We want a robotic surveying total station in the catalogue for small survey offices, contractors and technical colleges, about 4,000 a year. One person carries the prism while the instrument follows, so it has to turn at 45 degrees a second on both axes, go round the horizon without end, and still let you push it round by hand. It should know both angles the moment it wakes, to 5 arcseconds. We need 30 x magnification, focus down to 2 m and distances to a prism at 2.5 km. People work it from either side, sight straight up in courtyards, and hang up to 0.2 kg of accessories on the front of the telescope.

It stands on an ordinary 5/8-11 tripod screw, over a ground mark, on tripod heads up to 4 degrees out of level. The upper part must lift off and drop into our other bases: three 10 mm studs on a 64 mm circle, with the tilting axis 196 mm above the seat so it swaps with our prism carriers. Our carrying handle grips two studs 116 mm apart, with a 10 mm neck under a 13 mm head. Keep the CompactFlash card and the five-pin size 0 push-pull socket for 12 V.

It gets carried all day, so keep it under 6.5 kg with base, battery and eyepiece. Standing with the telescope level, it should stay within 250 x 220 mm in plan and 400 mm high. One 7.4 V battery has to last 5 hours at an average 4.5 W. It lives outdoors: IP54, -20 to +50 °C. How you make it and who supplies what is up to you.

## Design

**What five arcseconds asks of the axes**

The angle target rules the structure. If one of two bearings 32 mm apart has 1 µm of slack, the axis tips by 0.001 / 32 rad, or 6.4 arcseconds. Neither axis may have play, and the cold must not create or crush the fit.

The loads are small. About 4.5 kg turns about the vertical. As a disc of 100 mm radius it has 0.0225 kg m², and reaching 45 degrees a second in 0.2 s takes 0.09 N m. A 0.2 kg accessory 100 mm from the tilting axis adds 0.2 N m there.

**Two uprights on one standing axis**

A single arm would be lighter, but its telescope would overhang a short bearing pair. Between two uprights the tilting bearings are 93 mm apart, and the same 1 µm costs 2.2 arcseconds. I take the U-frame. It also gives two hollow uprights: one holds the elevation drive and motor board, the other the elevation circle and main board.

The standing axis is a hollow, ground spindle of 420 stainless steel. It carries two 71805 angular contact bearings, 25 x 37 x 7 mm. Seating them straight in the aluminium turntable would save a piece. At -20 °C, though, aluminium closes on a 37 mm steel ring by 37 x 13e-6 x 40 = 0.02 mm and ruins the preload. They sit in a 420 steel sleeve instead. A spacer ground to the length of the sleeve's 25 mm rib sets the pair.

The tilting axis has one bearing in each upright. One side locates and a 70 N wave spring on the other takes out the play. If a knock beats the spring, steel meets steel after 0.25 mm, before the glass circle has crossed its 0.8 mm gap.

Each axis carries an absolute coded glass circle of 66 mm, read by two opposite heads. One head alone would turn 5 µm of eccentricity at 30 mm radius into 34 arcseconds; the opposite head cancels it.

**Turning without backlash, and by hand**

A direct-drive motor would be quiet, but it draws current to hold still. A worm holds for nothing: its lead angle is 2.9 degrees against a friction angle of about 6. A worm at a fixed centre needs running clearance, and 0.02 mm at 36 mm radius is 115 arcseconds. So each worm sits in a carrier that swings on two small preloaded bearings, and a spring pushes it into the wheel: 5.1 N x 35.5 / 23.5 = 7.7 N at the mesh. At full torque the teeth push apart with 0.6 / 0.036 x tan 20° = 6.1 N, so the mesh stays shut. On the elevation axis the carrier's own weight takes about 1 N of the spring's push, which leaves 6.7 N. That is only a tenth more than the teeth need, so each spring has to be gauged.

The wheel has 180 teeth and the spur pair 85 and 17, together 900 to 1. At 45 degrees a second the motor turns at 7.5 x 900 = 6,750 rpm, its rated speed. At the rated 0.55 N m the worm needs 0.55 / 180 = 3 mN m of work, plus 0.1 x 7.7 / sin 20° x 4 mm = 9 mN m of friction. Through the spur pair that is about 2.5 of the motor's 4 mN m.

Each wheel is held to its hub by a friction clutch: 50 N x 2 linings x 25.6 mm x 0.23 = 0.59 N m. A hand at 100 mm overcomes it with 6 N. The wheel is bronze against a hardened worm.

**One lens for eye, laser and camera**

Separate lenses for aiming and ranging would show parallax at 2 m. Everything therefore shares a 40 mm objective. The lasers leave through a 6 mm prism on the sight line, which blocks 36 / 1,257 = 3% of the aperture. A 25 mm splitter cube sends returning light to the range receiver and the camera. The telescope's 253 mm, a 1.19 x relay and a 10 mm eye lens give 30 x. The focusing lens slides 9 mm, of which infinity to 1.7 m uses 7.4.

For steep sights the eyepiece turns the view through 90 degrees and swivels. A stainless ring on the objective cell balances it.

**Levelling, locking and plumbing**

Three M8 x 0.75 screws at 61 mm radius travel 5 mm each way. In the least favourable direction that gives 10 / 105.7, or 5.4 degrees. Turning a knob by 5 degrees tilts the dish 23 arcseconds, well inside the 4 arcminute range of the tilt sensor. Slit brass nuts take up thread play, and ball feet sit in hardened radial V-grooves.

A lock plate hooks the three studs and a 150 N spring pulls the foot down. With 48 N of weight and pads 36.5 mm out, a pad lifts at (150 + 48) x 18 / 196 = 18 N sideways at the telescope.

The plummet laser shines down through the slip ring, a tube in the foot and the open mounting thread, so everything below it on the vertical axis is open or glass.

**How 4,000 a year shapes the pieces**

Milling the frame from solid would start from about 12 kg of aluminium. The base plate, dish, foot, turntable, frame and telescope body are die-cast in A380 with drafted walls, and carry 0.5 mm of stock where they are machined. The worm carriers are cast too.

Covers, doors, keypad housings and knobs are moulded in ASA, mostly with 2 to 2.3 mm walls and rounded inside corners. Brackets and flat plates are laser-cut, and the brackets then bent. Shafts and bushes are turned; the spindle, its sleeve and spacer, the trunnions and the worms are then ground. The worm wheels are hobbed. The flat foam gaskets are die-cut 1.2 mm thick and squeezed to 0.8 mm against hard pads.

Bearings, motors, circles, heads, slip rings, optics, tilt sensor, battery and sockets are bought.

**Current and leads**

An eight-way slip ring on each axis lets both turn without winding up a cable. Battery and 12 V input join through diodes. Looms cross the base behind the keypads. The upper elevation head's lead is clipped to the drum wall, clear of the turning hub. Leads to parts in the side covers have loops, so a cover can be held off while they are plugged in.

**Putting it together and opening it again**

The azimuth unit is built on its spindle, with the foot last from below, and then goes into the frame. Each drive is set on the bench on its own bracket. The telescope is aligned on a collimator and lowered between the uprights; trunnions, bearings and circle follow from outside. The ranging deck goes in once the slip ring's lead is through its trunnion, and is then aligned in the same way. Boards, keypads and covers close it. Battery and card sit behind quarter-turn doors. Each side cover comes off with five screws; on the card side the knob hides one of them and is pulled first.

**Against the brief**

The model that follows still has ordinary battery cells and 303 steel bushes, and no zenith stop or radio link. The changes asked for below must be made before it is released.

- Mass: met, 5.75 kg estimated against 6.5.
- Size: met without the handle, about 225 x 196 mm of 250 x 220, and 346 mm of 400 high with the eyepiece upright and the screws fully up. The handle's own height is for the buyer to give.
- 45 degrees a second, endless azimuth, turning by hand: met by calculation, even on a nearly empty battery. At 6 V, less about 0.4 V in the battery's diode, a 7.2 V winding would leave 45 x 5.6 / 7.2 = 35 degrees a second. Both drive motors therefore have a 5 V winding, good for 45 x 5.6 / 5 = 50. It draws 7.2 / 5 = 1.44 times the current, so the motor board limits each motor to 0.72 A instead of 0.5. Full speed on a nearly empty battery or with grease at -20 °C: to be tested.
- Following the prism: not shown. Aiming laser and camera are fitted, but their tracking is untested, and the person at the prism needs a radio link, which has to be added.
- Angles known on waking: met, since both circles are absolute. Five arcseconds: to be tested.
- 30 x and 2 m focus: met, 30 x and 1.7 m. Prism at 2.5 km: to be tested.
- Use from either side: met, with a keypad on each face. With the eyepiece on, the telescope changes face objective downward, and the handle must be off or clear the eyepiece's swing.
- Straight up: met with the handle off, since it bridges the sight line, and the eyepiece turned toward the user, where it clears the keypad's top edge by less than 2 mm. Past the zenith the eyepiece, which swings at about 137 mm, would strike the keypad, so the controller stops it there. Only software guards this, and a hand can still push it through the clutch. This stays open until the frame has a stop that catches the telescope while the eyepiece is on.
- 0.2 kg accessory: met on torque, 0.2 N m against the rated 0.55. It has to take the balance ring's place, since the ring fills the nose of the objective cell. One that reaches past 97 mm from the tilting axis would strike the frame's bubble level at a change of face, so its length has to be asked for.
- 4 degrees of levelling: met, 5.4.
- Tripod thread, studs, axis height, handle, card and socket: met as drawn, with 5/8-11, 10 mm studs on a 64 mm circle, 196 mm, 10 mm necks under 13 mm heads 116 mm apart, CompactFlash and five-pin size 0.
- Fit in the other bases: not shown. The socket's boss reaches 49 mm from the axis and needs a notch like this dish's, which must be checked on their drawings.
- Ground mark: met on tripods whose screw is hollow, since the beam passes through it.
- Five hours: met at room temperature, 7.4 x 3.8 / 4.5 = 6.2 h. At -20 °C missed: ordinary lithium-ion cells give about 70% there, or 4.4 h. The pack needs low-temperature cells that still give 5 x 4.5 = 22.5 Wh, or 80% of its present 28.1. Whether such cells fit its 71 x 39 x 35 mm has to be worked out with their maker. If they don't, bay and door have to be laid out afresh, since the latch leaves the pack less than 1 mm to grow in depth. Their run at -20 °C: to be tested.
- IP54 and temperature range: to be tested. At the trunnions only a 0.3 mm gap stands before the sealed bearings; if water gets past, the flange needs a rubbing seal. The tilting axis's 303 steel bushes close about 0.01 mm on their bearings at -20 °C, so they must become 420 steel, with the sleeve's 0.03 mm of room in the aluminium.

The clutch is the tightest margin. If friction falls by a tenth it slips at 0.53 N m, below the rated 0.55, so every clutch nut has to be set against a torque gauge. Through the diagonal eyepiece the edge of the field is also dimmer, at an estimated third of the light; a ray trace must show which bore or lens to widen.

design.py (build123d, millimetres) builds the pieces and their assembly, and ends with product, the parts list, where each made piece names the folder of its shop programs. Its other words: bodies: what moves as one, the first standing still; joins: how the copies of a body hold; joints: a tree, each at 0 in the pose drawn; after: joints that move first; stops: copies that meet at the end of a range; couples: gears, screws, belts and cables; followers: pushed along until they touch; springs: their two ends; cables: drawn only; order: each copy with the way it comes from, and how far; show: about six seconds of the product at work; comes_out: pulls right out; pushed: stays until it is moved on; bends: pressed aside as the other moves; yearly: how many are made in a year; spec: the ratings, loads, sizes and flows of such a product; drives: what moves each axis; tools: tool points with their payload. Part 1 of 5:

FILE: design.py
"""Robotic total station with two keypads, tribrach and diagonal eyepiece."""
import math
from functools import cache

from build123d import *


SEAT_Z = 44  # the tribrach's dish
AXIS_Z = SEAT_Z + 196
PITCH = {2: 0.4, 2.5: 0.45, 3: 0.5, 4: 0.7, 5: 0.8}
CLEAR = {2: 2.4, 2.5: 2.9, 3: 3.4}
STOCK = 0.5  # on the machined faces of die castings
LEAD_IN = 0.4
ROOT_R = 0.5  # at the feet of moulded ribs; moulded walls meet in a radius of half the wall
GASKET_T, GASKET_GAP, GASKET_WEB, GASKET_STOP = 1.2, 0.8, 3.2, 4.5  # closed-cell foam, squeezed by a third; pads round the screws stop it
THREAD_DEPTH = 5.8  # blind M2.5 and M2
SINK_D = 6.9  # ISO 10642 M3

# Tribrach
LEVEL_R, LEVEL_ANGLES, LEVEL_TRAVEL, LEVEL_THREAD, LEVEL_PITCH = 61, (-30, 90, 210), 5, 8, 0.75
BASE_H, BASE_TIP, BASE_SIDE, BASE_CORNER, BASE_WALL = 10.5, 77.5, 57.5, 20, 3
DOME_D, DOME_H, BUSH_D, MOUNT_THREAD = 64, 14, 22, 15.875  # 5/8-11 UNC tripod screw
BALL_D, BALL_Z, BALL_NECK, COLLAR_D, COLLAR_Z = 8, 8.15, 5, 12.6, 13.3  # ball feet let the dish tilt 6 degrees
BALL_RUN = 1.5  # the feet spread when the dish tilts
VEE_D, VEE_SEAT_Z, VEE_TOP, VEE_DRAINS = 12, 1.6, 7, (2, 6)  # each hardened ball lies in the radial V of a hardened seat, which drains through the base
KEEPER_T, KEEPER_SLOT, KEEPER_SCREWS = 0.8, 6.1, [(-7, -17), (-7, 17)]  # its ball bends each keeper 0.24: 80 N
FOOT_KNOB_D, FOOT_KNOB_Z, FOOT_KNOB_H, FOOT_KNOB_SEAT = 35, 14.5, 11.5, 10
NUT_D, NUT_Z, NUT_TOP, NUT_SLIT, NUT_WAIST, NUT_SCREW_Z = 12, 31, 46, 1.5, 11.2, 39  # a set screw closes the slit nut until the play is gone
DISH_R, DISH_BORE, DISH_HOLE, DISH_Z, DISH_TOP, DISH_FLOOR, LOBE_R = 52, 80, 38, 34, 53.5, 41, 12
DISH_RIM, DISH_SUNK, SEAT_PAD, DRAIN = (48, 1.5), 0.3, (5, 36.5, 18), (4, 35, -30)  # radius, height; pads and drains: size, radius, angle from a stud
BUBBLE_ANGLE, BUBBLE_R, BUBBLE_D, BUBBLE_H = 189, 57, 18, 6
BUBBLE_SEAT, BUBBLE_WALL = BUBBLE_D + 0.2, 2  # with room for the cement
NOTCH_ANGLE, NOTCH_W, NOTCH_Z = 30, 28, 44.6
STUD_R, STUD_D, STUD_HOLE, STUD_NECK, STUD_HEAD = 32, 10, 10.2, 6, 3.4
TOOL_SLOT = (1.5, 1.2)  # for a screwdriver or a ring spanner
LOCK_Z, LOCK_T, LOCK_RING, LOCK_TAB, LOCK_THROW = 38.7, 2, (43.4, 53), 42, 2
CLAMP_GROOVE, CLAMP_TOP, STUD_RAMP = 52, 41.9, (1.2, 0.55)  # a wave spring presses the lock plate down on the studs' heads
LOCK_AXIS_Z, LOCK_FACE, LOCK_SHAFT, LOCK_GAP, LOCK_KNOB_SEAT, LOCK_PIN_SEAT = 32, 53.5, 9, 0.7, 8, 6
LOCK_OVER, LOCK_BOSS, LOCK_LUG = 8, 14.5, (12.05, 13.9, 2.5)  # locked, the pin is past dead centre and the knob's lug lies under the boss
RETAINER_Z, RETAINER_T, RETAINER_R, RETAINER_ANGLES = LOCK_Z - 0.25, 1.5, 31, (6, 126, 246)

# Foot and azimuth bearing
FOOT_D, FOOT_PARTING, FOOT_TOP, FOOT_WALL = 78.8, 60, 65, 2.5
SOCKET_Z, SOCKET_FACE, SOCKET_DIP, SOCKET_THREAD, SOCKET_L = 51.5, 48, 10, 9, 19  # the plug points down, under the keypads' sweep
BEAM_BORE, BEAM_HOLE, BEAM_WINDOW = 3.5, 20, (8, 1)  # the plummet shines down the slip ring and a tube in the foot
SPINDLE_Z, SPINDLE_T, SPINDLE_FLANGE, SPINDLE_SCREW_R, PAD_ANGLES = 49, 3.5, 52, 22.5, (0, 120, 240)
JOURNAL, SHAFT_BORE, SHOULDER_D, RIB_D = 25, 13, 28.4, 32  # spindle and trunnions
AXIS_BEARING_D, AXIS_BEARING_W = 37, 7  # each axis runs in two 71805 of class P4
AXIS_SPRING_H, AXIS_STOP = 1.5, 0.25  # a wave spring sets the tilting pair against each other; steel meets steel before the circle meets its heads
LOWER_BEARING_Z, AZIMUTH_HUB_Z = 53, 77
AXIS_SLEEVE_D, AXIS_SLEEVE_RIB, AXIS_SLEEVE_FLANGE, AXIS_SLEEVE_T, AXIS_SLEEVE_SCREW_R = 42, 34, 55, 5.5, 24.6  # steel, as the standing pair in it, which is clamped back to back
TABLE_D, TABLE_Z, TABLE_SPIGOT, TABLE_PLAY, TABLE_SCREW_R, SKIRT_Z, TABLE_BOSS_Z = 110, 66, 86, 0.1, 50.5, 61, 63
BRIDGE_Z, BRIDGE_T, BRIDGE_D, BRIDGE_POST_R, BRIDGE_POST_D, BRIDGE_ANGLES = 104.5, 2.5, 48, 39.7, 5, (55, 125)  # carries the plummet round with the alidade
PLUMMET_D, PLUMMET_L, PLUMMET_FLANGE, PLUMMET_T, PLUMMET_SCREW_R = 8, 10, 46, 2, 20
TRIM_GAP, TRIM_PILOT = 1.2, 25  # plummet and compensator are each tipped by their screws against a wave spring

# Hub, circle and clutch, measured from the hub's inner face
HUB_D, HUB_BORE, HUB_L, HUB_FLOOR, HUB_RECESS, HUB_FLANGE, HUB_FLANGE_Z, HUB_SCREW_R, HUB_THREAD_DEPTH = 48, 43, 20.5, 5.5, 2, 54, 8, 9.25, 7.5
DOWEL_D, DOWEL_L, SLIP_ANGLES = 2, 6, (30, 150, 270)
CIRCLE_D, CIRCLE_Z, CIRCLE_T, CIRCLE_GAP = 66, 1, 2, 0.8
HEAD_Z, HEAD_R, HEAD_SCREWS = -4.5, (28, 41), [(-5.5, 37), (5.5, 37)]
LINING_T, WHEEL_W, WHEEL_Z, WAVE_H, CLUTCH_NUT_H = 1, 4, 11, 1.2, 4

# Worm drive, measured from the wheel's middle
WHEEL_TEETH, WORM_MODULE, WORM_PITCH_D, WORM_TURNS = 180, 0.4, 8, 10
WORM_LEAD = math.pi * WORM_MODULE
WORM_Y = -(WHEEL_TEETH * WORM_MODULE + WORM_PITCH_D) / 2
LEAD_ANGLE = math.degrees(math.atan(WORM_MODULE / WORM_PITCH_D))
GEAR_TEETH, PINION_TEETH, SPUR_MODULE, GEAR_X, GEAR_W, GEAR_BORE, BACKLASH = 85, 17, 0.3, 26, 3, 3.5, 0.04
MOTOR_OFFSET, MOTOR_D, MOTOR_L, MOTOR_SCREW_R = (GEAR_TEETH + PINION_TEETH) * SPUR_MODULE / 2, 16, 34, 5.5
MOTOR_SHAFT, MOTOR_FLAT, MOTOR_PILOT, WORM_BEARING, PRELOAD_GAP = 2, 0.75, 6, (4, 9, 4), 0.5  # 684
WORM_FAR, WORM_NEAR = -14, 18.5  # shoulders; the near bearing stands out of the carrier and centres the motor plate
CARRIER_H, CARRIER_END, CARRIER_BACK = 13, 21.5, -50.5
PIVOT_BEARING, PIVOT_FLANGE = (5, 8, 2.5), (9.2, 0.6)  # two MF85, bonded while a wave spring sets them against each other
PIVOT = (-23.5, -WHEEL_TEETH * WORM_MODULE / 2)  # on the pitch tangent, so the worm's thrust neither lifts nor wedges it
MOTOR_PLATE_T, MOTOR_PLATE_SCREWS, GEAR_HOLE = 2, [(-47.7, -3.6), (-47.7, 3.6)], 5  # the plate's screws go in through holes in the spur gear
BRACKET_Z, BRACKET_T, BRACKET_W, BRACKET_FRONT, BRACKET_TAB, BRACKET_SCREW, BRACKET_ARM, POST_SPIGOT = -14.5, 2.5, 52, -51, -61.5, (21, -55), 9, 5
SPRING_X, SPRING_SEAT, SPRING_D, SPRING_WIRE, SPRING_FREE, STOP_GAP, LOCK_NUT_H = 12, -49, 5, 0.5, 17, 0.4, 2.4  # 5.1 N, which is 7.7 N at the worm
SPRING_L = SPRING_SEAT - BRACKET_TAB - LOCK_NUT_H

# Alidade
FLOOR_Z, ROOF_Z, TOP_Z, INNER_X, SEAM_X = 69.5, 140, 295.5, 36, 66
FLANK_Y, FLANK_Z, FLANK_R, DRUM_R, DRUM_END = 35.7, 158, 850, 43.5, 86
FRAME_WALL, POCKET_X, BAY_X, TUNNEL_X, TUNNEL_Z, WEDGE_X = 3.6, 39.3, 49.5, 46, (75, 135.7), 53
ROOM_DRAFT = 3  # the uprights' inner walls
WINDOW_Y, WINDOW_Z = 21, (118, 150)  # cable ways into the uprights
BORE_D, BOSS_D, BOSS_X, BUSH_SCREW_R, TILT_HUB_X, TRUNNION_SHOULDER = 41, 55, 45, 24, 53, 43
LEVEL_SEAT_Z, LEVEL_SEAT_D, LEVEL_SCREWS = 136.5, 56, 32
HANDLE_X, HANDLE_SCREW_Y = 58, 8.6
COVER_SCREWS = [(0, 289, 85), (-28, 175, 95), (28, 175, 95), (-21, 76.5, 85), (21, 76.5, 85)]  # y, z, x of the head's seat
COVER_THREAD, COVER_PAD = 7, 6.2
MOTOR_POSTS = [(-16, 278), (16, 278), (-18, 166), (18, 166)]
MAIN_POSTS = MOTOR_POSTS[2:] + [(-18, 96), (18, 96)]
STANDOFF_L, BOARD_T = 12, 1.6
BOARD_X = SEAM_X + STANDOFF_L
RIM_X, COVER_WALL, COVER_CORNER, COVER_RIB_R, COVER_DRAFT = SEAM_X + GASKET_GAP, 2.3, 1, 0.4, 7
FACE_X, FACE_Z, FACE_R, CROWN_R = 102, 165, 680, 300
TILT_KNOB, TURN_KNOB = (97.3, -23, 198), (95.3, 21, 93)  # encoder seats, each cover seen as the right one
KNOB_D, KNOB_H, KNOB_GAP, KNOB_PANEL, KNOB_NECK = 31, 11.5, 4.7, 3.7, (21, 2)
ENCODER_GROOVE = (9.5, 0.8)  # for an O-ring 7 x 1 behind the cover
DOOR_T, DOOR_RECESS, OPENING_Y, DOOR_RIBS = 2.2, 3, 22, (-33.8, 34)
BATTERY_LATCH_Z, BATTERY_DOOR, BATTERY_OPENING = 121, (81, 163), (84.5, 157.5)
TYPE_PLATE = (20, 20, 32, 0.3)  # its recess in the battery door: half width, from and to above the latch, depth
CARD_LATCH_Z, CARD_DOOR, CARD_OPENING = 208, (25, 27.5), 25.3
LATCH_D, LATCH_SEAT, LATCH_STEM, LATCH_SQUARE, LATCH_GAP, CAM_Z, CAM_T, CAM_L, CAM_W = 21, -0.3, 8, 5.5, 0.9, -6.5, 0.8, 49, 8
LATCH_GROOVE = (11.8, 1.15)  # for an O-ring 8 x 1.5
LATCH_HEAD = (7.6, 0.5, 2)  # the steel stem's knurled head in the knob: size, from, to
LATCH_PEG = (2.8, 8.4, 1.2)  # size, radius and height of the two pegs that stop the knob at open and shut
CATCH = [(-4.6, -0.3), (3.8, -0.3), (4.5, -0.45), (6, -0.3), (11.5, 1.1), (15, 1.1)]  # seat, detent and ramp, from the free cam's face: 12 N on each arm
CATCH_X = 25.1
WELL, WELL_X, WELL_WALL, CARD_Z = (25.3, 26.3), (83, 91), 1.5, 190.7  # half sizes inside; floor and rim
BATTERY, BATTERY_Z, BAY_WALL, BAY_SCREWS, CONTACT_Z = (71, 39, 35), BATTERY_LATCH_Z, 2, (92, 110), 144
BAY_COLLAR, BAY_COLLAR_WALL = [(22.2, 36.7), (25.3, 19)], 1.8  # a quarter of the cover's collar, which widens round the latch's ramps
BAY_SEAL, BAY_SEAL_GAP = 2.4, 1.6  # it squeezes a square foam strip on the bay's flange by a third
BATTERY_KEY = (15, 1.6, 2)  # place, width and height of the rib that lets the pack in one way only

# Keypad: x to the right, y up its face, z out of it
KEYPAD_AT, KEYPAD_LEAN = (0, -78, 104), 25
KEYPAD_W, KEYPAD_H, KEYPAD_T, KEYPAD_SPLIT, KEYPAD_WALL = 157, 97, 16, -9, 2
KEYPAD_SCREWS = [(-71.6, 44), (30, 44), (71.6, 44), (-71.6, -44), (18, -44), (71.6, -44)]
BEZEL_SEAT, BEZEL_WASHER = 1.5, (2.2, 5, 0.3)  # each screw's head closes its hole with a nylon washer
KEYPAD_MOUNTS = [(x, y) for x in (-49.7, 49.7) for y in (32, -16)]
SCREEN_AT, SCREEN = (-19.5, 6.2), (80, 59.5)
KEY_H, KEY_ROWS, SOFT_KEY_Y, SOFT_KEY_X = 5.2, [36 - 10.1 * i for i in range(6)], -38, [-56 + 13.4 * i for i in range(7)]
KEYS = ([(x, SOFT_KEY_Y, 11.4, 0) for x in SOFT_KEY_X] + [(32.7, y, 11, 0) for y in KEY_ROWS]
        + [(x, y, 8.5, 0) for x in (48, 59, 70) for y in KEY_ROWS[:4]] + [(x, y, 13, 0) for x in (50.2, 65.2) for y in KEY_ROWS[4:]]
        + [(68, -29, 13.5, 90)])  # x, y, length, angle
ON_KEY = KEYS[-2][:2]
ARROWS = [(57, -31.5, 0), (46, -24.5, 90), (35, -31.5, 180), (46, -37.5, 270)]
KEY_DIMPLES = ([(x - 3.1, SOFT_KEY_Y) for x in SOFT_KEY_X[:6]] + [(x + length / 2 - KEY_H / 2, y) for x, y, length, _ in KEYS[7:13]] + [(x - length / 2 + KEY_H / 2, y) for x, y, length, _ in KEYS[13:-1]]
               + [KEYS[6][:2], (KEYS[-1][0], KEYS[-1][1] + 4.1)] + [arrow[:2] for arrow in ARROWS])  # for the stylus
KEY_BOARD_Z, KEY_BOARD, KEY_SWITCH_H = -6.5, (-72, 75.5, 40.8), 1.6  # face; left, right, half height
SCREEN_T, SCREEN_RIM, TAPE_T = 3.5, 2.5, 0.5  # the screen hangs on foam tape, clear of the board
KEY_BOARD_SCREWS = [(-68, 34), (-68, -30), (-24, -30), (20, -30)]
KEY_BOARD_PROPS = [(40, 21), (64, 31), (64, 10), (40, -2), (64, -20), (46, -31)]

# Telescope: about the meeting point of the axes; round pieces have z toward the eyepiece
SCOPE_W, SCOPE_L, SCOPE_H, SCOPE_TOP, SCOPE_CORNER, SCOPE_WALL = 68.6, 123, 28.6, 69, 4, 3.2
SCOPE_SEAT_X, SCOPE_SEAT_D, TRUNNION_SPIGOT, TRUNNION_SCREW_R = 33.5, 42, 20, 16.8
TRUNNION_FLANGE, TRUNNION_T = BORE_D - 0.6, 5  # runs in the frame's bore as a gap seal
SCOPE_SCREWS = [(x, y) for x in (-28.5, 28.5) for y in (-55.7, 55.7)]
SCOPE_FLANGE, SCOPE_STEP, SCOPE_SCALLOP = 4.2, (1.4, 1), 3.2  # the covers step in above their flanges, and are scalloped at the screws
BULKHEAD_Y, TUBE_SEAT, TUBE_SEAT_Z, REAR_BORE = -11, 24, 8, 32
TUBE_FLANGE, TUBE_SCREWS, TUBE_DOWEL = 42, [(x, y) for x in (-7, 7) for y in (-16.5, 16.5)], [(0, 17.5)]
CELL_D, CELL_Y, LENS_D, LENS_Y, LENS_GAP, LENS_RIM = 48, 61, 42, 57, 0.5, 40.4  # 40 mm clear
# Lenses along the light: radius, thickness, radius; 0 is flat. Computed as one with the 25 mm of the splitter and the 37 mm of the erecting prism, both N-BK7:
# f 253, and on the sight line a blur of 1 arcsec rms in white light from infinity to 10 m
FRONT_LENS, OBJECTIVE_CROWN, OBJECTIVE_FLINT = (81.5, 6, -152), (132, 6.5, -80), (-80, 2.5, 0)  # N-FK51A; N-FK51A cemented to N-KZFS8; together f 100
FOCUS_FLINT, FOCUS_CROWN, FOCUS_LENS_D = (-21, 2.5, -9.5), (-9.5, 1, 0), 12  # N-SF6 cemented to N-LAK9; f -39
CELL_BARREL, CELL_FLANGE, CELL_T, CELL_SCREWS = 55, 66.5, 3, [(x, y) for x in (-27.5, 27.5) for y in (-13, 13)]
DECK_T, DECK_SCREWS = 3, [(x, y) for x in (-26, 26) for y in (BULKHEAD_Y, 34)]
CABLE_HOLES, CABLE_HOLE_D, GROMMET_BORE = [(-19, 21), (19, 21)], 14, 10  # the plugs pass
LASER_Y, ATTENUATOR_Y, SPLITTER_Y, SPLITTER, PORT_D = 48.5, 37, 7.5, 25, 8.1
DETECTOR_FOCUS, MODULE_D, MODULE_L = 49, 12, 14  # the objective's focus beyond the splitter, from the sight line
ADJUST_HOLE, ADJUST_T, DETECTOR_SCREW_X, LASER_SCREW_X = 3.5, 2, 11, 12.5  # lasers and detectors shift 0.5 each way onto the cross-hairs
FIBRE_ANGLE, FERRULE_D = 36, 2.5  # the reference path, round the attenuator's axis from the laser
FOCUS_TRAVEL, FOCUS_THREAD, FOCUS_PITCH, FOCUS_PIN_Z, FOCUS_PIN, TUBE_BORE = 4.5, 27, 2, 33, 2.5, 16  # infinity at -3.75, 1.7 m at +3.65
SLIDE_Z, SLIDE_D, SLIDE_FLAT, FOCUS_LENS_Z, PLUNGER_Z = (10, 38), TUBE_BORE - 0.06, 6.8, 26, 18.5  # a ball plunger seats the slide on the two edges of its flat
SLIDE_MOUTH, SLIDE_MOUTH_L, SLIDE_NOTCH = 14.2, 6, (6, 2)  # flared for the objective's cone of light, and notched where it thins the flat: width, depth
PRISM_D, PRISM_Z, RETICLE_Z = 14, (52, 64), 67.2
FOCUS_RING_D, FOCUS_RING_Z, FOCUS_SLEEVE_D = 56, (62.5, 71), 31
MOUNT_D, MOUNT_Z, MOUNT_SEAT_Z, SWIVEL_D, SWIVEL_GROOVE = 26.4, (66, 73.2), 70.8, 21.1, (19.5, 71.1, 72.4)  # the elbow swivels on its spigot, over an O-ring
ELBOW_FLANGE_Z, SWIVEL_GAP, BAYONET_D, BAYONET_Z, BAYONET_FLUTES = 73.7, 0.8, 29.6, (66.5, 75.5), 30
BAYONET_PIN_Z, BAYONET_PIN_L, BAYONET_SLOT, BAYONET_TURN, BAYONET_DROP = 69.1, 4, 2.5, 18, 0.36  # to open, the ring must climb against its spring
SIGHT_Y, SIGHT_L, SIGHT_D, SIGHT_Z = 12, 22, 9, 75.5
ELBOW_Z, ELBOW_D, ELBOW_END, ELBOW_FLAT, NECK_SPIGOT, EYEPIECE_LEAN = 82.5, 23, 91, 9.5, 11, 35
SLEEVE_AT, OCULAR_AT, OCULAR_END, DIOPTRE_TRAVEL = 69, 91, 101, 0.5  # five dioptres each way
WEIGHT_Y, WEIGHT_SCREW_Y = (70, 84), 73.5

UP, DOWN = (Align.CENTER, Align.CENTER, Align.MIN), (Align.CENTER, Align.CENTER, Align.MAX)
CUT, KEEP = Mode.SUBTRACT, Mode.INTERSECT
HALF_TURN = Rot(0, 0, 180)


def tan(degrees):
    return math.tan(math.radians(degrees))


def polar(radius, *angles):
    return [(radius * math.cos(math.radians(a)), radius * math.sin(math.radians(a))) for a in angles]


def side(x):
    """Looking in from the right (x > 0) or the left: across, then height."""
    return Plane((x, 0, 0), (0, math.copysign(1, x), 0), (math.copysign(1, x), 0, 0))


def level(z, way=1):
    """Looking down on height z, or up at it."""
    return Plane((0, 0, z), (1, 0, 0), (0, 0, way))


def half_section(*corners):
    """Half the section of a round piece, from corners (diameter, z) or (diameter, z, chamfer)."""
    points = []
    for before, (d, z, *edge), after in zip(corners[-1:] + corners[:-1], corners, corners[1:] + corners[:1]):
        here = Vector(d / 2, z)
        points += [here + (Vector(n[0] / 2, n[1]) - here).normalized() * edge[0] for n in (before, after)] if edge else [here]
    with BuildSketch(Plane.XZ) as section:
        Polygon(*[(p.X, p.Y) for p in points], align=None)
    return section.sketch


def ring_section(bore, d, z0, z1, edge=None):
    edge = (edge,) if edge else ()
    return half_section((bore, z0, *edge * bool(bore)), (d, z0, *edge), (d, z1, *edge), (bore, z1, *edge * bool(bore)))


def discs(plane, d, *points):
    with BuildSketch(plane) as sketch:
        with Locations(*points or [(0, 0)]):
            Circle(d / 2)
    return sketch.sketch


def oblong(plane, x0, x1, y0, y1, radius=0):
    with BuildSketch(plane) as sketch:
        with Locations(((x0 + x1) / 2, (y0 + y1) / 2)):
            RectangleRounded(x1 - x0, y1 - y0, radius) if radius else Rectangle(x1 - x0, y1 - y0)
    return sketch.sketch


def outline(plane, *points):
    with BuildSketch(plane) as sketch:
        Polygon(*points, align=None)
    return sketch.sketch


def on(plane, points):
    return Locations(*[plane.location * Pos(*p[:2]) for p in points])


def bore(plane, points, d, depth, edge=0):
    """Flat-bottomed holes into the plane, with a lead-in."""
    with on(plane, points):
        Cylinder(d / 2, depth, align=DOWN, mode=CUT)
        if edge:
            Cone(d / 2, d / 2 + edge, edge, align=DOWN, mode=CUT)


def cored(plane, points, d, depth):
    """Moulded holes into the plane, drafted about this size."""
    with on(plane, points):
        Cone(d / 2 - depth / 2 * tan(0.6), d / 2 + depth / 2 * tan(0.6), depth, align=DOWN, mode=CUT)


def clear_off(plane, d, height=3, points=((0, 0),)):
    """A spot face: takes away what stands above the plane."""
    with on(plane, points):
        Cylinder(d / 2, height, align=UP, mode=CUT)


def tapped(plane, points, size, depth):
    """Blind threads, drilled two pitches deeper."""
    bore(plane, points, size - PITCH[size], depth + 2 * PITCH[size])
    bore(plane, points, size, depth)


def reamed(plane, points, d, depth):
    """Blind dowel holes, drilled a little deeper."""
    bore(plane, points, d, depth)
    bore(plane, points, round(d - 0.15, 1), depth + 0.5)


def tool_slot(plane, length):
    extrude(oblong(plane, -TOOL_SLOT[0] / 2, TOOL_SLOT[0] / 2, -length / 2, length / 2), -TOOL_SLOT[1], mode=CUT)


def tooth_outline(teeth, module, turn=0, z=0, backlash=BACKLASH):
    """Involute teeth of 20 degrees, the first on +x."""
    pitch_r, involute = teeth * module / 2, lambda a: math.tan(a) - a
    base_r, root_r, tip_r = pitch_r * math.cos(math.radians(20)), pitch_r - 1.25 * module, pitch_r + module
    half = lambda r: math.degrees((math.pi * module - 2 * backlash) / 4 / pitch_r + involute(math.radians(20)) - involute(math.acos(min(base_r / r, 1))))
    radii = (root_r, tip_r) if teeth > 60 else (root_r, base_r, pitch_r, pitch_r + module / 2, tip_r)
    flank = [(r, -half(r)) for r in radii] + [(r, half(r)) for r in radii[::-1]]
    return outline(level(z), *[polar(r, turn + a + k * 360 / teeth)[0] for k in range(teeth) for r, a in flank])


def fluted(z, d, count, flute):
    """A grip's outline: a circle with round flutes, a rib on each axis."""
    with BuildSketch(level(z)) as grip:
        Circle(d / 2)
        with PolarLocations(d / 2 + flute / 8, count, 180 / count):
            Circle(flute / 2, mode=CUT)
    return grip.sketch


def grip(d, z0, z1, count, flute):
    """A fluted drum, drafted one degree toward z1."""
    step = 2 * abs(z1 - z0) * tan(1)
    loft([fluted(z0, d, count, flute), fluted(z1, d - step, count, flute + step / 2)], ruled=True)


QUARTERS = (45, 135, 225, 315)
THIRDS = (90, 210, 330)
LEVEL_POINTS, STUD_POINTS = polar(LEVEL_R, *LEVEL_ANGLES), polar(STUD_R, *LEVEL_ANGLES)
KEEPER_POINTS = [tuple((Rot(0, 0, a) * Pos(LEVEL_R + x, y)).position)[:2] for a in LEVEL_ANGLES for x, y in KEEPER_SCREWS]
RETAINER_POINTS, BUBBLE_POINT = polar(RETAINER_R, *RETAINER_ANGLES), polar(BUBBLE_R, BUBBLE_ANGLE)
SEAT_PAD_POINTS, DRAIN_POINTS = [polar(radius, *[a + turn for a in LEVEL_ANGLES]) for _, radius, turn in (SEAT_PAD, DRAIN)]
SPINDLE_POINTS, TABLE_POINTS = polar(SPINDLE_SCREW_R, *PAD_ANGLES), polar(TABLE_SCREW_R, *QUARTERS)
HUB_POINTS, TRUNNION_POINTS, BUSH_POINTS = polar(HUB_SCREW_R, *THIRDS), polar(TRUNNION_SCREW_R, *QUARTERS), polar(BUSH_SCREW_R, *QUARTERS)
HEAD_POINTS = [(x, way * y) for way in (1, -1) for x, y in HEAD_SCREWS]
DETECTOR_POINTS, LASER_POINTS = [(way * DETECTOR_SCREW_X, 0) for way in (1, -1)], [(way * LASER_SCREW_X, 0) for way in (1, -1)]
FIBRE_POINT = [(x, y + ATTENUATOR_Y - LASER_Y) for x, y in polar(LASER_Y - ATTENUATOR_Y, 90 - FIBRE_ANGLE)]  # from the laser
BRACKET_POINTS = [(way * BRACKET_SCREW[0], BRACKET_SCREW[1]) for way in (1, -1)]
SLIP_POINTS, DOWEL_POINT, PLUMMET_POINTS = polar(HUB_SCREW_R, *SLIP_ANGLES), polar(HUB_SCREW_R, 0), polar(PLUMMET_SCREW_R, *THIRDS)
AXIS_SLEEVE_POINTS, BRIDGE_POINTS = polar(AXIS_SLEEVE_SCREW_R, *QUARTERS), polar(BRIDGE_POST_R, *BRIDGE_ANGLES)
NUT_SCREW_PLANES = [Plane(Rot(0, 0, a) * Pos(0, 0, NUT_SCREW_Z) * side(LEVEL_R + LOBE_R).location) for a in LEVEL_ANGLES]
LEVEL_SCREW_POINTS = [(x * LEVEL_SCREWS / 2, y * LEVEL_SCREWS / 2) for x in (1, -1) for y in (1, -1)]
HANDLE_POINTS = [(x * HANDLE_X, y * HANDLE_SCREW_Y) for x in (1, -1) for y in (1, -1)]
LOCK_PLANE = Plane((0, -LOCK_FACE, LOCK_AXIS_Z), (1, 0, 0), (0, -1, 0))
SOCKET_PLANE = Plane(Rot(0, 0, NOTCH_ANGLE) * Pos(0, 0, SOCKET_Z) * side(SOCKET_FACE).location * Rot(SOCKET_DIP, 0, 0))
KEYPAD = Pos(*KEYPAD_AT) * Rot(90 - KEYPAD_LEAN, 0, 0)
WEDGE_FACES = [Plane(turn * KEYPAD * Pos(0, 0, -KEYPAD_T - GASKET_GAP)) for turn in (Location(), HALF_TURN)]
BRACKET_SEAT_Z, BRACKET_SEAT_X = AZIMUTH_HUB_Z + WHEEL_Z + BRACKET_Z, TILT_HUB_X + WHEEL_Z + BRACKET_Z
HEAD_SEAT_Z, HEAD_SEAT_X = AZIMUTH_HUB_Z + HEAD_Z, TILT_HUB_X + HEAD_Z


def about_axis(x):
    """The side plane at x, centred on the tilting axis."""
    return Plane(Pos(0, 0, AXIS_Z) * side(x).location)


# ---------------------------------------------------------------- tribrach

def base_outline(z, inset):
    with BuildSketch(level(z)) as sketch:
        with BuildLine():
            for a in LEVEL_ANGLES:
                ThreePointArc(*polar(BASE_TIP - 1.1 * inset, a), *polar(BASE_SIDE - inset, a + 60), *polar(BASE_TIP - 1.1 * inset, a + 120))
        make_face()
        fillet(sketch.vertices(), BASE_CORNER - inset)
    return sketch.sketch


@cache
def base_casting():
    under = BASE_H - BASE_WALL
    with BuildPart() as base:
        loft([base_outline(-STOCK, 0), base_outline(BASE_H, 0.4)])
        chamfer(base.edges().group_by(Axis.Z)[-1], 0.8)
        revolve(half_section((0, under), (DOME_D, under), (DOME_D - 0.4, BASE_H + 1), (BUSH_D + 12, DOME_H), (0, DOME_H)), Axis.Z)
        loft([base_outline(-STOCK, BASE_WALL), base_outline(under, BASE_WALL + 0.5)], mode=CUT)
        with Locations((0, 0, under)):
            Cone(DOME_D / 2 - 4, BUSH_D / 2 + 8, 2.4, align=UP, mode=CUT)
        extrude(discs(level(DOME_H - 1, -1), BUSH_D + 8), DOME_H - 3, taper=3)
        extrude(discs(level(under + 1, -1), VEE_D + 4.4, *[(x, -y) for x, y in LEVEL_POINTS]), under + 0.6, taper=3)
        extrude(discs(level(BASE_H), VEE_D - 2 * STOCK, *LEVEL_POINTS), VEE_SEAT_Z + STOCK - BASE_H, taper=2, mode=CUT)
        extrude(discs(level(under + 1, -1), 7, *[(x, -y) for x, y in KEEPER_POINTS]), 4, taper=5)
        for a in range(30, 390, 60):  # ribs
            reach = (LEVEL_R - 7) if a in (90, 210, 330) else BASE_SIDE - 1.5
            extrude(oblong(Plane(Rot(0, 0, a) * level(under + 2.5, -1).location), BUSH_D / 2 + 1, reach, -1.6, 1.6), under - 0.5, taper=3)
        extrude(discs(level(0), BUSH_D - 2 * STOCK), DOME_H + 1, taper=2, mode=CUT)
    return base.part


VEE_Z = BALL_Z - BALL_D / 2 / math.sin(math.radians(45))


def make_base_plate():
    with BuildPart() as base:
        add(base_casting())
        split(bisect_by=Plane.XY)
        bore(level(DOME_H), [(0, 0)], BUSH_D, DOME_H)
        bore(level(BASE_H), LEVEL_POINTS, VEE_D, BASE_H - VEE_SEAT_Z)
        bore(level(VEE_SEAT_Z), LEVEL_POINTS, VEE_DRAINS[1], VEE_SEAT_Z)
        bore(level(BASE_H), KEEPER_POINTS, 2.5, BASE_H)
    return base.part


def ball_seat_blank():
    with BuildPart() as blank:
        revolve(half_section((VEE_DRAINS[0], VEE_SEAT_Z), (VEE_D - 0.06, VEE_SEAT_Z, LEAD_IN), (VEE_D - 0.06, VEE_TOP), (VEE_DRAINS[0], VEE_TOP)), Axis.Z)
    return blank.part


def make_ball_seat():
    depth = VEE_TOP - VEE_Z
    with BuildPart() as seat:  # a blade in its V holds it radial while the cement sets
        add(ball_seat_blank())
        extrude(outline(Plane.YZ, (0, VEE_Z), (depth, VEE_TOP), (-depth, VEE_TOP)), VEE_D, both=True, mode=CUT)
    return seat.part


def make_mounting_bush():
    with BuildPart() as bush:  # 5/8-11 UNC, open for the plummet
        revolve(half_section((MOUNT_THREAD, 2), (BUSH_D + 0.04, 2, 0.5), (BUSH_D + 0.04, DOME_H), (BUSH_D + 2.6, DOME_H), (BUSH_D + 2.6, DOME_H + 1.5, 0.3), (MOUNT_THREAD, DOME_H + 1.5)), Axis.Z)
    return bush.part


LEVEL_SCREW_TOP, KNURL_TOP = NUT_TOP + LEVEL_TRAVEL, FOOT_KNOB_Z + FOOT_KNOB_H - 0.5


def levelling_shank():
    seat = FOOT_KNOB_SEAT + 0.08
    with BuildPart() as shank:
        revolve(half_section((0, BALL_Z), (BALL_NECK, BALL_Z), (BALL_NECK, COLLAR_Z), (COLLAR_D, COLLAR_Z), (COLLAR_D, FOOT_KNOB_Z), (seat, FOOT_KNOB_Z), (seat, KNURL_TOP, 0.5),
                             (6.8, KNURL_TOP), (6.8, KNURL_TOP + 1.6), (LEVEL_THREAD, KNURL_TOP + 1.6), (LEVEL_THREAD, LEVEL_SCREW_TOP, 0.5), (0, LEVEL_SCREW_TOP)), Axis.Z)
        tapped(level(LEVEL_SCREW_TOP), [(0, 0)], 4, 6.5)
    return shank.part


def make_levelling_screw():
    with BuildPart() as screw:
        add(levelling_shank())
        with Locations((0, 0, BALL_Z)):
            Sphere(BALL_D / 2)
    return screw.part


def levelling_nut_blank():
    seat, low, high = NUT_D - 0.03, NUT_SCREW_Z - 1.6, NUT_SCREW_Z + 1.6
    with BuildPart() as blank:
        revolve(half_section((LEVEL_THREAD, NUT_Z), (NUT_D + 2.6, NUT_Z, 0.3), (NUT_D + 2.6, NUT_Z + 1), (seat, NUT_Z + 1), (seat, low), (NUT_WAIST, low), (NUT_WAIST, high), (seat, high),
                             (seat, NUT_TOP, 0.5), (LEVEL_THREAD, NUT_TOP)), Axis.Z)
    return blank.part


def make_levelling_nut():
    with BuildPart() as nut:
        add(levelling_nut_blank())
        extrude(oblong(level(NUT_Z), -NUT_SLIT / 2, NUT_SLIT / 2, 0, NUT_D), NUT_TOP - NUT_Z, mode=CUT)
    return nut.part


def make_keeper():
    with BuildPart() as keeper:
        with BuildSketch():
            Polygon((-12, -21), (-5, -21), (9, -7), (9, 7), (-5, 21), (-12, 21), align=None)
            with Locations((-6, 0)):
                SlotCenterToCenter(12 + BALL_RUN, KEEPER_SLOT, mode=CUT)
            with Locations(*KEEPER_SCREWS):
                Circle(CLEAR[2.5] / 2, mode=CUT)
        extrude(amount=KEEPER_T)
    return keeper.part


def make_foot_knob():
    with BuildPart() as knob:
        grip(FOOT_KNOB_D, 0, FOOT_KNOB_H - 1.5, 32, 1.9)
        with Locations((0, 0, FOOT_KNOB_H - 1.5)):
            Cone(FOOT_KNOB_D / 2 - 1.1, FOOT_KNOB_D / 2 - 2.6, 1.5, align=UP)
        revolve(half_section((FOOT_KNOB_SEAT + 4.4, 0), (FOOT_KNOB_D - 5.5, 0), (FOOT_KNOB_D - 6, FOOT_KNOB_H - 2.5, 0.6), (FOOT_KNOB_SEAT + 4.8, FOOT_KNOB_H - 2.5, 0.6)), Axis.Z, mode=CUT)
        bore(level(0, -1), [(0, 0)], FOOT_KNOB_SEAT, FOOT_KNOB_H, LEAD_IN)
    return knob.part


def make_screw_cap():
    with BuildPart() as cap:
        revolve(half_section((10, -3), (NUT_D - 0.15, -3, 0.3), (NUT_D - 0.15, 0), (13.4, 0), (13.1, 8.5, 0.8), (0, 8.5), (0, 7), (9.7, 7)), Axis.Z)
    return cap.part


NOTCH_PLANE = Plane(Rot(0, 0, NOTCH_ANGLE) * level(DISH_TOP).location)


@cache
def dish_hollow():
    height, notch = DISH_TOP - DISH_Z, NOTCH_PLANE
    with BuildPart() as hollow:
        extrude(discs(level(DISH_Z), 2 * DISH_R - 6), height - 3, taper=2)
        extrude(discs(level(DISH_Z), 9, *polar(50, *[a + s * 13.5 for a in LEVEL_ANGLES for s in (1, -1)][:-1])), height - 3.5, taper=3)
        extrude(discs(level(DISH_Z), 9, *polar(48.5, BUBBLE_ANGLE + 12)), height - 3.5, taper=3)
        extrude(discs(level(DISH_Z), 12, *polar(49.5, BUBBLE_ANGLE + 11)), height - BUBBLE_H - 3, taper=3)
        extrude(oblong(Plane(Rot(0, 0, BUBBLE_ANGLE) * level(DISH_Z).location), 40, BUBBLE_R + 8, -8, 8, 7.5), height - BUBBLE_H - 3, taper=3)
        extrude(discs(level(DISH_TOP - BUBBLE_H - 3), BUBBLE_SEAT + 2 * BUBBLE_WALL, *BUBBLE_POINT), BUBBLE_H, taper=-2.5, mode=CUT)  # the wall round the level's seat
        extrude(discs(level(DISH_TOP, -1), DISH_BORE + 6.6), DISH_TOP - DISH_FLOOR, taper=2, mode=CUT)
        extrude(oblong(notch.offset(0.1), 30, 60, -NOTCH_W / 2 - 3.5, NOTCH_W / 2 + 3.5), NOTCH_Z - DISH_TOP - 3, taper=2, mode=CUT)
        extrude(oblong(level(DISH_TOP, -1), -9, 9, 47, 60), height, taper=1.5, mode=CUT)
        revolve(half_section((LOCK_RING[0] - 0.4, DISH_FLOOR), (CLAMP_GROOVE + 0.2, DISH_FLOOR), (CLAMP_GROOVE, CLAMP_TOP), (LOCK_RING[0] - 0.3, CLAMP_TOP)), Axis.Z)
    return hollow.part


@cache
def dish_casting():
    height, notch, top = DISH_TOP - DISH_Z, NOTCH_PLANE, DISH_TOP + DISH_RIM[1]
    below = lambda points: [(x, -y) for x, y in points]
    with BuildPart() as dish:
        extrude(discs(level(DISH_Z), 2 * DISH_R), height, taper=1.5)
        for a in LEVEL_ANGLES:
            with BuildSketch(Plane(Rot(0, 0, a) * level(DISH_Z).location)):
                with BuildLine():
                    nose = [(LEVEL_R + x, y) for x, y in polar(LOBE_R, -60, 0, 60)]
                    ThreePointArc(*nose)
                    Polyline(nose[2], (40, 25), (40, -25), nose[0])
                make_face()
            extrude(amount=height, taper=1.5)
        extrude(discs(level(DISH_Z), BUBBLE_D + 6, *BUBBLE_POINT), height, taper=1.5)
        extrude(discs(level(DISH_TOP), 2 * DISH_RIM[0]), DISH_RIM[1], taper=45)
        extrude(oblong(level(DISH_Z), -LOCK_BOSS, LOCK_BOSS, -LOCK_FACE - STOCK, -47), 7, taper=1.5)
        add(dish_hollow(), mode=CUT)
        extrude(oblong(level(DISH_Z, -1), -8, 8, 47.5, LOCK_FACE + STOCK), DISH_Z - LOCK_AXIS_Z + 7, taper=1.5)
        extrude(discs(level(DISH_Z, -1), 19, *below(LEVEL_POINTS)), DISH_Z - NUT_Z - 1, taper=5)
        extrude(discs(level(DISH_FLOOR, -1), LOCK_RING[0] - 0.4), DISH_FLOOR - LOCK_Z, taper=2)
        extrude(discs(level(DISH_FLOOR, -1), 7, *below(RETAINER_POINTS)), DISH_FLOOR - RETAINER_Z, taper=3)
        extrude(discs(level(top, -1), DISH_BORE + 0.8), top - SEAT_Z + DISH_SUNK, taper=2, mode=CUT)
        extrude(discs(level(SEAT_Z - DISH_SUNK), SEAT_PAD[0], *SEAT_PAD_POINTS), DISH_SUNK + STOCK, taper=5)
        with Locations((0, 0, top)):
            Cone(DISH_BORE / 2, DISH_BORE / 2 + 3, 1.6, align=DOWN, mode=CUT)
        extrude(oblong(notch.offset(DISH_RIM[1]), 30, 60, -NOTCH_W / 2, NOTCH_W / 2), NOTCH_Z - top, taper=3, mode=CUT)
        extrude(discs(level(DISH_TOP, -1), DISH_HOLE + 1), height, taper=2, mode=CUT)
        extrude(discs(level(DISH_TOP, -1), NUT_D - 0.5, *below(LEVEL_POINTS)), DISH_TOP - NUT_Z, taper=1.5, mode=CUT)
        extrude(discs(level(top, -1), BUBBLE_D + 0.8, *below(BUBBLE_POINT)), BUBBLE_H + DISH_RIM[1], taper=2.5, mode=CUT)
    return dish.part


def make_dish():
    with BuildPart() as dish:
        add(dish_casting())
        clear_off(level(SEAT_Z), SEAT_PAD[0] + 1.5, 1, SEAT_PAD_POINTS)
        bore(level(SEAT_Z), DRAIN_POINTS, DRAIN[0], SEAT_Z - DISH_FLOOR)
        bore(level(DISH_TOP), LEVEL_POINTS, NUT_D, DISH_TOP - NUT_Z, LEAD_IN)
        bore(level(SEAT_Z - DISH_SUNK), STUD_POINTS, STUD_HOLE, SEAT_Z - DISH_FLOOR, LEAD_IN)
        bore(level(SEAT_Z), RETAINER_POINTS, 2.5, SEAT_Z - RETAINER_Z)
        clear_off(LOCK_PLANE, 13)
        bore(LOCK_PLANE, [(0, 0)], LOCK_SHAFT, 7.5)
        for plane in NUT_SCREW_PLANES:
            bore(plane, [(0, 0)], 3, LOBE_R)
    return dish.part


def lock_plate_outline():
    """The ring and its three hooks, without the tab."""
    with BuildSketch() as sketch:
        Circle(LOCK_RING[1] / 2)
        with PolarLocations(STUD_R, 3, LEVEL_ANGLES[0]):
            with Locations((-1.5, -STUD_NECK / 2 - 3.6)):
                RectangleRounded(15, 7, 1)
        Circle(LOCK_RING[0] / 2, mode=CUT)
    return sketch.sketch


LOCK_TAB_X, LOCK_TAB_L, LOCK_PLAY, LOCK_ARM = (-6, 10), 12, 0.6, 22.5
LOCK_SLOT = (LOCK_THROW - 1.5 - LOCK_PLAY, LOCK_THROW + 1.7, 8.9)  # left, right, length


def make_lock_plate():
    with BuildPart() as plate:
        extrude(lock_plate_outline(), LOCK_T)
        with BuildSketch(Plane.YZ.offset(LOCK_TAB_X[0])) as tab:
            Polygon((-LOCK_ARM, 0), (-LOCK_ARM, LOCK_T), (-LOCK_TAB - LOCK_T, LOCK_T), (-LOCK_TAB - LOCK_T, -LOCK_TAB_L), (-LOCK_TAB, -LOCK_TAB_L), (-LOCK_TAB, 0), align=None)
            fillet(tab.vertices().sort_by_distance((-LOCK_TAB - LOCK_T, LOCK_T))[0], 2 * LOCK_T)
            fillet(tab.vertices().sort_by_distance((-LOCK_TAB, 0))[0], LOCK_T)
        extrude(amount=LOCK_TAB_X[1] - LOCK_TAB_X[0], dir=(1, 0, 0))
        extrude(oblong(Plane.XZ.offset(LOCK_TAB - 1), *LOCK_SLOT[:2], -LOCK_TAB_L, LOCK_SLOT[2] - LOCK_TAB_L), 4, mode=CUT)
    return plate.part


def make_lock_retainer():
    with BuildPart() as ring:
        with BuildSketch():
            Circle(LOCK_RING[1] / 2)
            with Locations(*[Rot(0, 0, a) * Pos(RETAINER_R - 3, 0) for a in RETAINER_ANGLES]):
                SlotCenterToCenter(6, 7.5)
            Circle(DISH_HOLE / 2 + 1, mode=CUT)
            with Locations(*RETAINER_POINTS):
                Circle(CLEAR[2.5] / 2, mode=CUT)
        extrude(amount=RETAINER_T)
    return ring.part


LOCK_HEAD, LOCK_END, LOCK_PIN = (-8.8, -6.2), 6.7, polar(LOCK_THROW, LOCK_OVER)[0]


def make_lock_shaft():
    with BuildPart() as shaft:  # z = 0 on the dish's spot face
        revolve(half_section((0, LOCK_HEAD[0]), (11.6, LOCK_HEAD[0], 0.3), (11.6, LOCK_HEAD[1]), (LOCK_SHAFT - 0.05, LOCK_HEAD[1]), (LOCK_SHAFT - 0.05, LOCK_GAP - 0.1),
                             (LOCK_KNOB_SEAT + 0.08, LOCK_GAP - 0.1), (LOCK_KNOB_SEAT + 0.08, LOCK_END, 0.5), (0, LOCK_END)), Axis.Z)
        for d, depth in ((2.98, LOCK_PIN_SEAT + 0.5), (2.85, LOCK_PIN_SEAT + 1)):
            bore(level(LOCK_HEAD[0], -1), [(LOCK_PIN[0], -LOCK_PIN[1])], d, depth)
    return shaft.part


def make_lock_knob():
    with BuildPart() as knob:
        extrude(oblong(Plane.XY, -14, 14, -6.5, 6.5, 3), 12, taper=2)
        fillet(knob.edges().group_by(Axis.Z)[-1], 1.5)
        for way in (1, -1):
            extrude(oblong(Plane.XY, *sorted((way * 6.5, way * 12)), -4.6, 4.6, 0.8), 10, taper=1.5, mode=CUT)
        bore(level(0, -1), [(0, 0)], LOCK_KNOB_SEAT, 6, LEAD_IN)
        extrude(discs(level(6), LOCK_KNOB_SEAT - 0.6), 4, taper=2, mode=CUT)
        extrude(oblong(level(0, -1), *LOCK_LUG[:2], LOCK_AXIS_Z - DISH_Z, DISH_Z - LOCK_AXIS_Z), LOCK_LUG[2], taper=0.6)
        extrude(outline(level(12), (-4, 3), (0, -3.5), (4, 3)), 0.4)  # the arrow points down when locked
    return knob.part

# ---------------------------------------------------------------- foot and azimuth bearing

@cache
def foot_casting():
    floor = SEAT_Z + FOOT_WALL
    with BuildPart() as foot:
        extrude(discs(level(FOOT_PARTING, -1), FOOT_D), FOOT_PARTING - SEAT_Z + STOCK, taper=1.5)
        extrude(discs(level(FOOT_PARTING), FOOT_D), FOOT_TOP - FOOT_PARTING, taper=1.5)
        extrude(oblong(Plane(Rot(0, 0, NOTCH_ANGLE) * level(FOOT_PARTING, -1).location), 30, SOCKET_FACE + 1.3, -7.5, 7.5, 1.5), FOOT_PARTING - NOTCH_Z - 0.4, taper=1.5)
        extrude(discs(level(FOOT_TOP, -1), FOOT_D + 0.3 - 2 * FOOT_WALL), FOOT_TOP - floor, taper=2, mode=CUT)
        extrude(discs(level(floor - 1), 11, *STUD_POINTS), 6.5, taper=3)
        for a in PAD_ANGLES:  # the wires pass between the pads
            extrude(oblong(Plane(Rot(0, 0, a) * level(floor - 1).location), 11.3, 29.5, -4.5, 4.5, 2), 5, taper=3)
        extrude(discs(level(floor), BEAM_HOLE - 2 * STOCK), -FOOT_WALL - STOCK, taper=2, mode=CUT)
        extrude(oblong(Plane(Rot(0, 0, NOTCH_ANGLE) * level(NOTCH_Z).location), FOOT_D / 2, SOCKET_FACE - 4.6, -5.4, 5.4, 1), FOOT_PARTING - FOOT_WALL - NOTCH_Z, taper=1.5, mode=CUT)  # cores the boss
    return foot.part


def make_foot():
    with BuildPart() as foot:
        add(foot_casting())
        split(bisect_by=level(SEAT_Z))
        clear_off(level(SPINDLE_Z), SPINDLE_FLANGE, 4)
        bore(level(SPINDLE_Z), [(0, 0)], BEAM_HOLE, 6)
        bore(level(SPINDLE_Z + 4), STUD_POINTS, 5, 10)
        with on(level(SEAT_Z, -1), [(x, -y) for x, y in SPINDLE_POINTS]):
            CounterSinkHole(CLEAR[3] / 2, SINK_D / 2, 6, 90)
        clear_off(SOCKET_PLANE, 11)
        bore(SOCKET_PLANE, [(0, 0)], SOCKET_THREAD, 14)
    return foot.part


BEAM_TUBE_Z, BEAM_TUBE_BORE = (SEAT_Z - 1.5, 77), 4
BEAM_WINDOW_Z = BEAM_TUBE_Z[0] + BEAM_WINDOW[1] + 0.3


def make_beam_tube():
    (low, high), spigot, floor, seat = BEAM_TUBE_Z, BEAM_HOLE - 0.06, SEAT_Z + FOOT_WALL - 0.2, BEAM_WINDOW[0] + 0.1
    with BuildPart() as tube:  # shuts the foot, and keeps the leads out of the plummet's beam
        revolve(half_section((seat, low), (BEAM_HOLE + 3, low, 0.3), (BEAM_HOLE + 3, SEAT_Z), (spigot, SEAT_Z), (spigot, floor, 0.5), (BEAM_TUBE_BORE + 2.4, floor), (BEAM_TUBE_BORE + 2.4, high, 0.5),
                             (BEAM_TUBE_BORE, high), (BEAM_TUBE_BORE, BEAM_WINDOW_Z), (seat, BEAM_WINDOW_Z)), Axis.Z)
    return tube.part


STUD_HOOK = LOCK_Z - SEAT_Z


def stud_blank():
    hook, (run, rise) = STUD_HOOK, STUD_RAMP
    with BuildPart() as stud:  # z = 0 under the foot
        revolve(half_section((0, hook - STUD_HEAD), (STUD_D, hook - STUD_HEAD, 1.5), (STUD_D, hook - rise), (STUD_D - 2 * run, hook), (STUD_NECK, hook), (STUD_NECK, hook + 2.5), (STUD_D, hook + 2.5),
                             (STUD_D, 0), (3.8, 0), (3.8, 1.3), (5, 1.3), (5, 7.5, 0.5), (0, 7.5)), Axis.Z)
    return stud.part


def make_stud():
    with BuildPart() as stud:
        add(stud_blank())
        tool_slot(level(STUD_HOOK - STUD_HEAD, -1), STUD_D)
    return stud.part


HUB_PILOT, DOWEL_SEAT, DOWEL_DEPTH = JOURNAL - 0.02, DOWEL_D - 0.02, DOWEL_L / 2 + 0.2
SPINDLE_FACE, SPINDLE_CAP_Z = SPINDLE_Z + SPINDLE_T, AZIMUTH_HUB_Z + HUB_L - HUB_FLOOR
SPINDLE_TOP = SPINDLE_CAP_Z + HUB_RECESS - 0.1  # short of the hub's floor, so that its screws clamp the inner rings
BEARING_SPAN = (LOWER_BEARING_Z + AXIS_BEARING_W, SPINDLE_CAP_Z - AXIS_BEARING_W)


def make_spindle():
    with BuildPart() as spindle:
        revolve(half_section((SHAFT_BORE, SPINDLE_Z, 2.2), (SPINDLE_FLANGE - 0.04, SPINDLE_Z, LEAD_IN), (SPINDLE_FLANGE - 0.04, SPINDLE_FACE, 0.3), (SHOULDER_D, SPINDLE_FACE), (SHOULDER_D, LOWER_BEARING_Z),
                             (JOURNAL, LOWER_BEARING_Z), (JOURNAL, SPINDLE_CAP_Z), (HUB_PILOT, SPINDLE_CAP_Z), (HUB_PILOT, SPINDLE_TOP, 0.5), (SHAFT_BORE, SPINDLE_TOP, 0.3)), Axis.Z)
        bore(level(SPINDLE_FACE), SPINDLE_POINTS, 3, SPINDLE_T)
        tapped(level(SPINDLE_TOP), HUB_POINTS, 2.5, HUB_THREAD_DEPTH)
        reamed(level(SPINDLE_TOP), DOWEL_POINT, DOWEL_SEAT, DOWEL_DEPTH)
    return spindle.part


def bearing_spacer_form(stock):
    with BuildPart() as spacer:  # ground as long as the sleeve's rib, which leaves the pair its own light preload
        revolve(ring_section(JOURNAL + 0.1, SHOULDER_D, BEARING_SPAN[0] - stock, BEARING_SPAN[1] + stock, 0.2), Axis.Z)
    return spacer.part


def make_bearing_spacer():
    return bearing_spacer_form(0)


AXIS_SLEEVE_Z, AXIS_SLEEVE_PILOT = (LOWER_BEARING_Z + 0.5, SPINDLE_CAP_Z - 0.5), AXIS_SLEEVE_D - 0.03


def axis_sleeve_form(stock):
    """Both bearing seats, the pilot and the flange's underside carry the stock; they are ground at one setting."""
    (low, high), seat, pilot, under, top = AXIS_SLEEVE_Z, AXIS_BEARING_D - 2 * stock, AXIS_SLEEVE_PILOT + 2 * stock, FLOOR_Z - stock, FLOOR_Z + AXIS_SLEEVE_T
    rib = (BEARING_SPAN[0] - stock, BEARING_SPAN[1] + stock)
    with BuildPart() as sleeve:
        revolve(half_section((seat, low, LEAD_IN), (pilot, low, 0.6), (pilot, under), (AXIS_SLEEVE_FLANGE, under, 0.3), (AXIS_SLEEVE_FLANGE, top, 0.3), (AXIS_SLEEVE_D, top), (AXIS_SLEEVE_D, high, 0.5),
                             (seat, high, LEAD_IN), (seat, rib[1]), (AXIS_SLEEVE_RIB, rib[1]), (AXIS_SLEEVE_RIB, rib[0]), (seat, rib[0])), Axis.Z)
    return sleeve.part


def make_axis_sleeve():
    with BuildPart() as sleeve:
        add(axis_sleeve_form(0))
        bore(level(FLOOR_Z + AXIS_SLEEVE_T), AXIS_SLEEVE_POINTS, 2.5, AXIS_SLEEVE_T)
    return sleeve.part


TABLE_HEAD_POINTS, TABLE_RING = [(y, x) for x, y in HEAD_POINTS], 63


def turntable_form(stock):
    """The disc with its boss, spigot and the two lips of the labyrinth; stock lies on the faces that are turned, all at one setting."""
    lean, seat = 0.4 * bool(stock), AXIS_SLEEVE_D - 2 * stock
    with BuildPart() as table:
        revolve(half_section(
            (seat - lean, TABLE_BOSS_Z), (58, TABLE_BOSS_Z), (59, TABLE_Z), (66, TABLE_Z), (66.6, SKIRT_Z + 1), (70.4, SKIRT_Z + 1), (71, TABLE_Z), (83, TABLE_Z), (83.6, SKIRT_Z), (88.4, SKIRT_Z), (90, TABLE_Z),
            (TABLE_D - 0.5, TABLE_Z), (TABLE_D, FLOOR_Z + stock), (TABLE_SPIGOT - TABLE_PLAY + 2 * stock + lean, FLOOR_Z + stock), (TABLE_SPIGOT - TABLE_PLAY + 2 * stock, HEAD_SEAT_Z + stock, 0.5),
            (TABLE_RING - 2 * stock, HEAD_SEAT_Z + stock), (TABLE_RING - 2 * stock - lean, FLOOR_Z + stock), (seat, FLOOR_Z + stock, LEAD_IN)), Axis.Z)
    return table.part


def make_turntable():
    with BuildPart() as table:
        add(turntable_form(0))
        bore(level(FLOOR_Z), AXIS_SLEEVE_POINTS, CLEAR[2.5], FLOOR_Z - TABLE_BOSS_Z)
        bore(level(HEAD_SEAT_Z), TABLE_HEAD_POINTS, 2.5, HEAD_SEAT_Z - TABLE_Z)
        bore(level(HEAD_SEAT_Z), BRIDGE_POINTS, 3, HEAD_SEAT_Z - TABLE_Z)
        with on(level(TABLE_Z, -1), TABLE_POINTS):
            CounterSinkHole(CLEAR[3] / 2, SINK_D / 2, 4, 90)
    return table.part


def bridge_outline():
    with BuildSketch() as sketch:
        Circle(BRIDGE_D / 2)
        reach = BRIDGE_POINTS[0][0] + 6
        Polygon((BRIDGE_D / 2, 0), (reach, BRIDGE_POINTS[0][1] + 4), (-reach, BRIDGE_POINTS[0][1] + 4), (-BRIDGE_D / 2, 0), align=None)
        Circle(TABLE_SPIGOT / 2 - 0.3, mode=KEEP)  # passes the frame's floor
        Circle(TRIM_PILOT / 2 + 0.1, mode=CUT)
    return sketch.sketch


def make_plummet_bridge():
    with BuildPart() as bridge:
        extrude(bridge_outline(), BRIDGE_T)
        bore(level(BRIDGE_T), PLUMMET_POINTS, 2, BRIDGE_T)
        bore(level(BRIDGE_T), BRIDGE_POINTS, 3.2, BRIDGE_T)
    return bridge.part


PLUMMET_FACE = BRIDGE_T + TRIM_GAP + PLUMMET_T


def make_plummet_holder():
    under = PLUMMET_FACE - PLUMMET_T
    with BuildPart() as holder:  # z = 0 under the bridge; tipped until the dot stands still as the alidade turns
        revolve(half_section((PLUMMET_D, 0), (TRIM_PILOT, 0, 0.5), (TRIM_PILOT, under), (PLUMMET_FLANGE, under, 0.3), (PLUMMET_FLANGE, PLUMMET_FACE, 0.3), (PLUMMET_D, PLUMMET_FACE)), Axis.Z)
        bore(level(PLUMMET_FACE), PLUMMET_POINTS, CLEAR[2], PLUMMET_T)
    return holder.part


# ---------------------------------------------------------------- hub, clutch and worm drive

CLUTCH_NUT_Z = WHEEL_Z + WHEEL_W / 2 + 2 * LINING_T + WAVE_H
HUB_FLAT, HUB_FLAT_Z = HUB_D / 2 - 0.8, WHEEL_Z + WHEEL_W / 2 + 0.5  # keys the pressure plate
BELL_DEPTH, BELL_RELIEF = HUB_L - HUB_FLOOR, 0.6


def hub_outside():
    """The corners of what all hubs share: the circle's seat, the flange, and the wheel's journal with the nut's thread."""
    seat, flange = HUB_D - 0.06, CIRCLE_Z + CIRCLE_T
    return [(seat, 0.5, 0.3), (seat, flange), (HUB_FLANGE, flange, 0.3), (HUB_FLANGE, HUB_FLANGE_Z, 0.3), (HUB_D, HUB_FLANGE_Z), (HUB_D, HUB_L, 0.5)]


def hub_cuts(floor):
    """Holes for screws, slip ring and dowel through the floor whose outer face is at this height, and the flat."""
    for points, d in ((HUB_POINTS, CLEAR[2.5]), (SLIP_POINTS, 2), (DOWEL_POINT, DOWEL_D)):
        bore(level(floor), points, d, HUB_FLOOR - HUB_RECESS)
    extrude(oblong(level(HUB_FLAT_Z), -8, 8, -HUB_D, -HUB_FLAT), HUB_L, mode=CUT)


def make_hub():
    with BuildPart() as hub:  # a cup on a trunnion's end
        revolve(half_section((JOURNAL, 0, 0.3), (SHOULDER_D, 0), (SHOULDER_D, 0.5), *hub_outside(), (HUB_BORE, HUB_L, 0.3), (HUB_BORE, HUB_FLOOR), (SHAFT_BORE, HUB_FLOOR, 0.3),
                             (SHAFT_BORE, HUB_RECESS), (JOURNAL, HUB_RECESS)), Axis.Z)
        hub_cuts(HUB_FLOOR)
    return hub.part
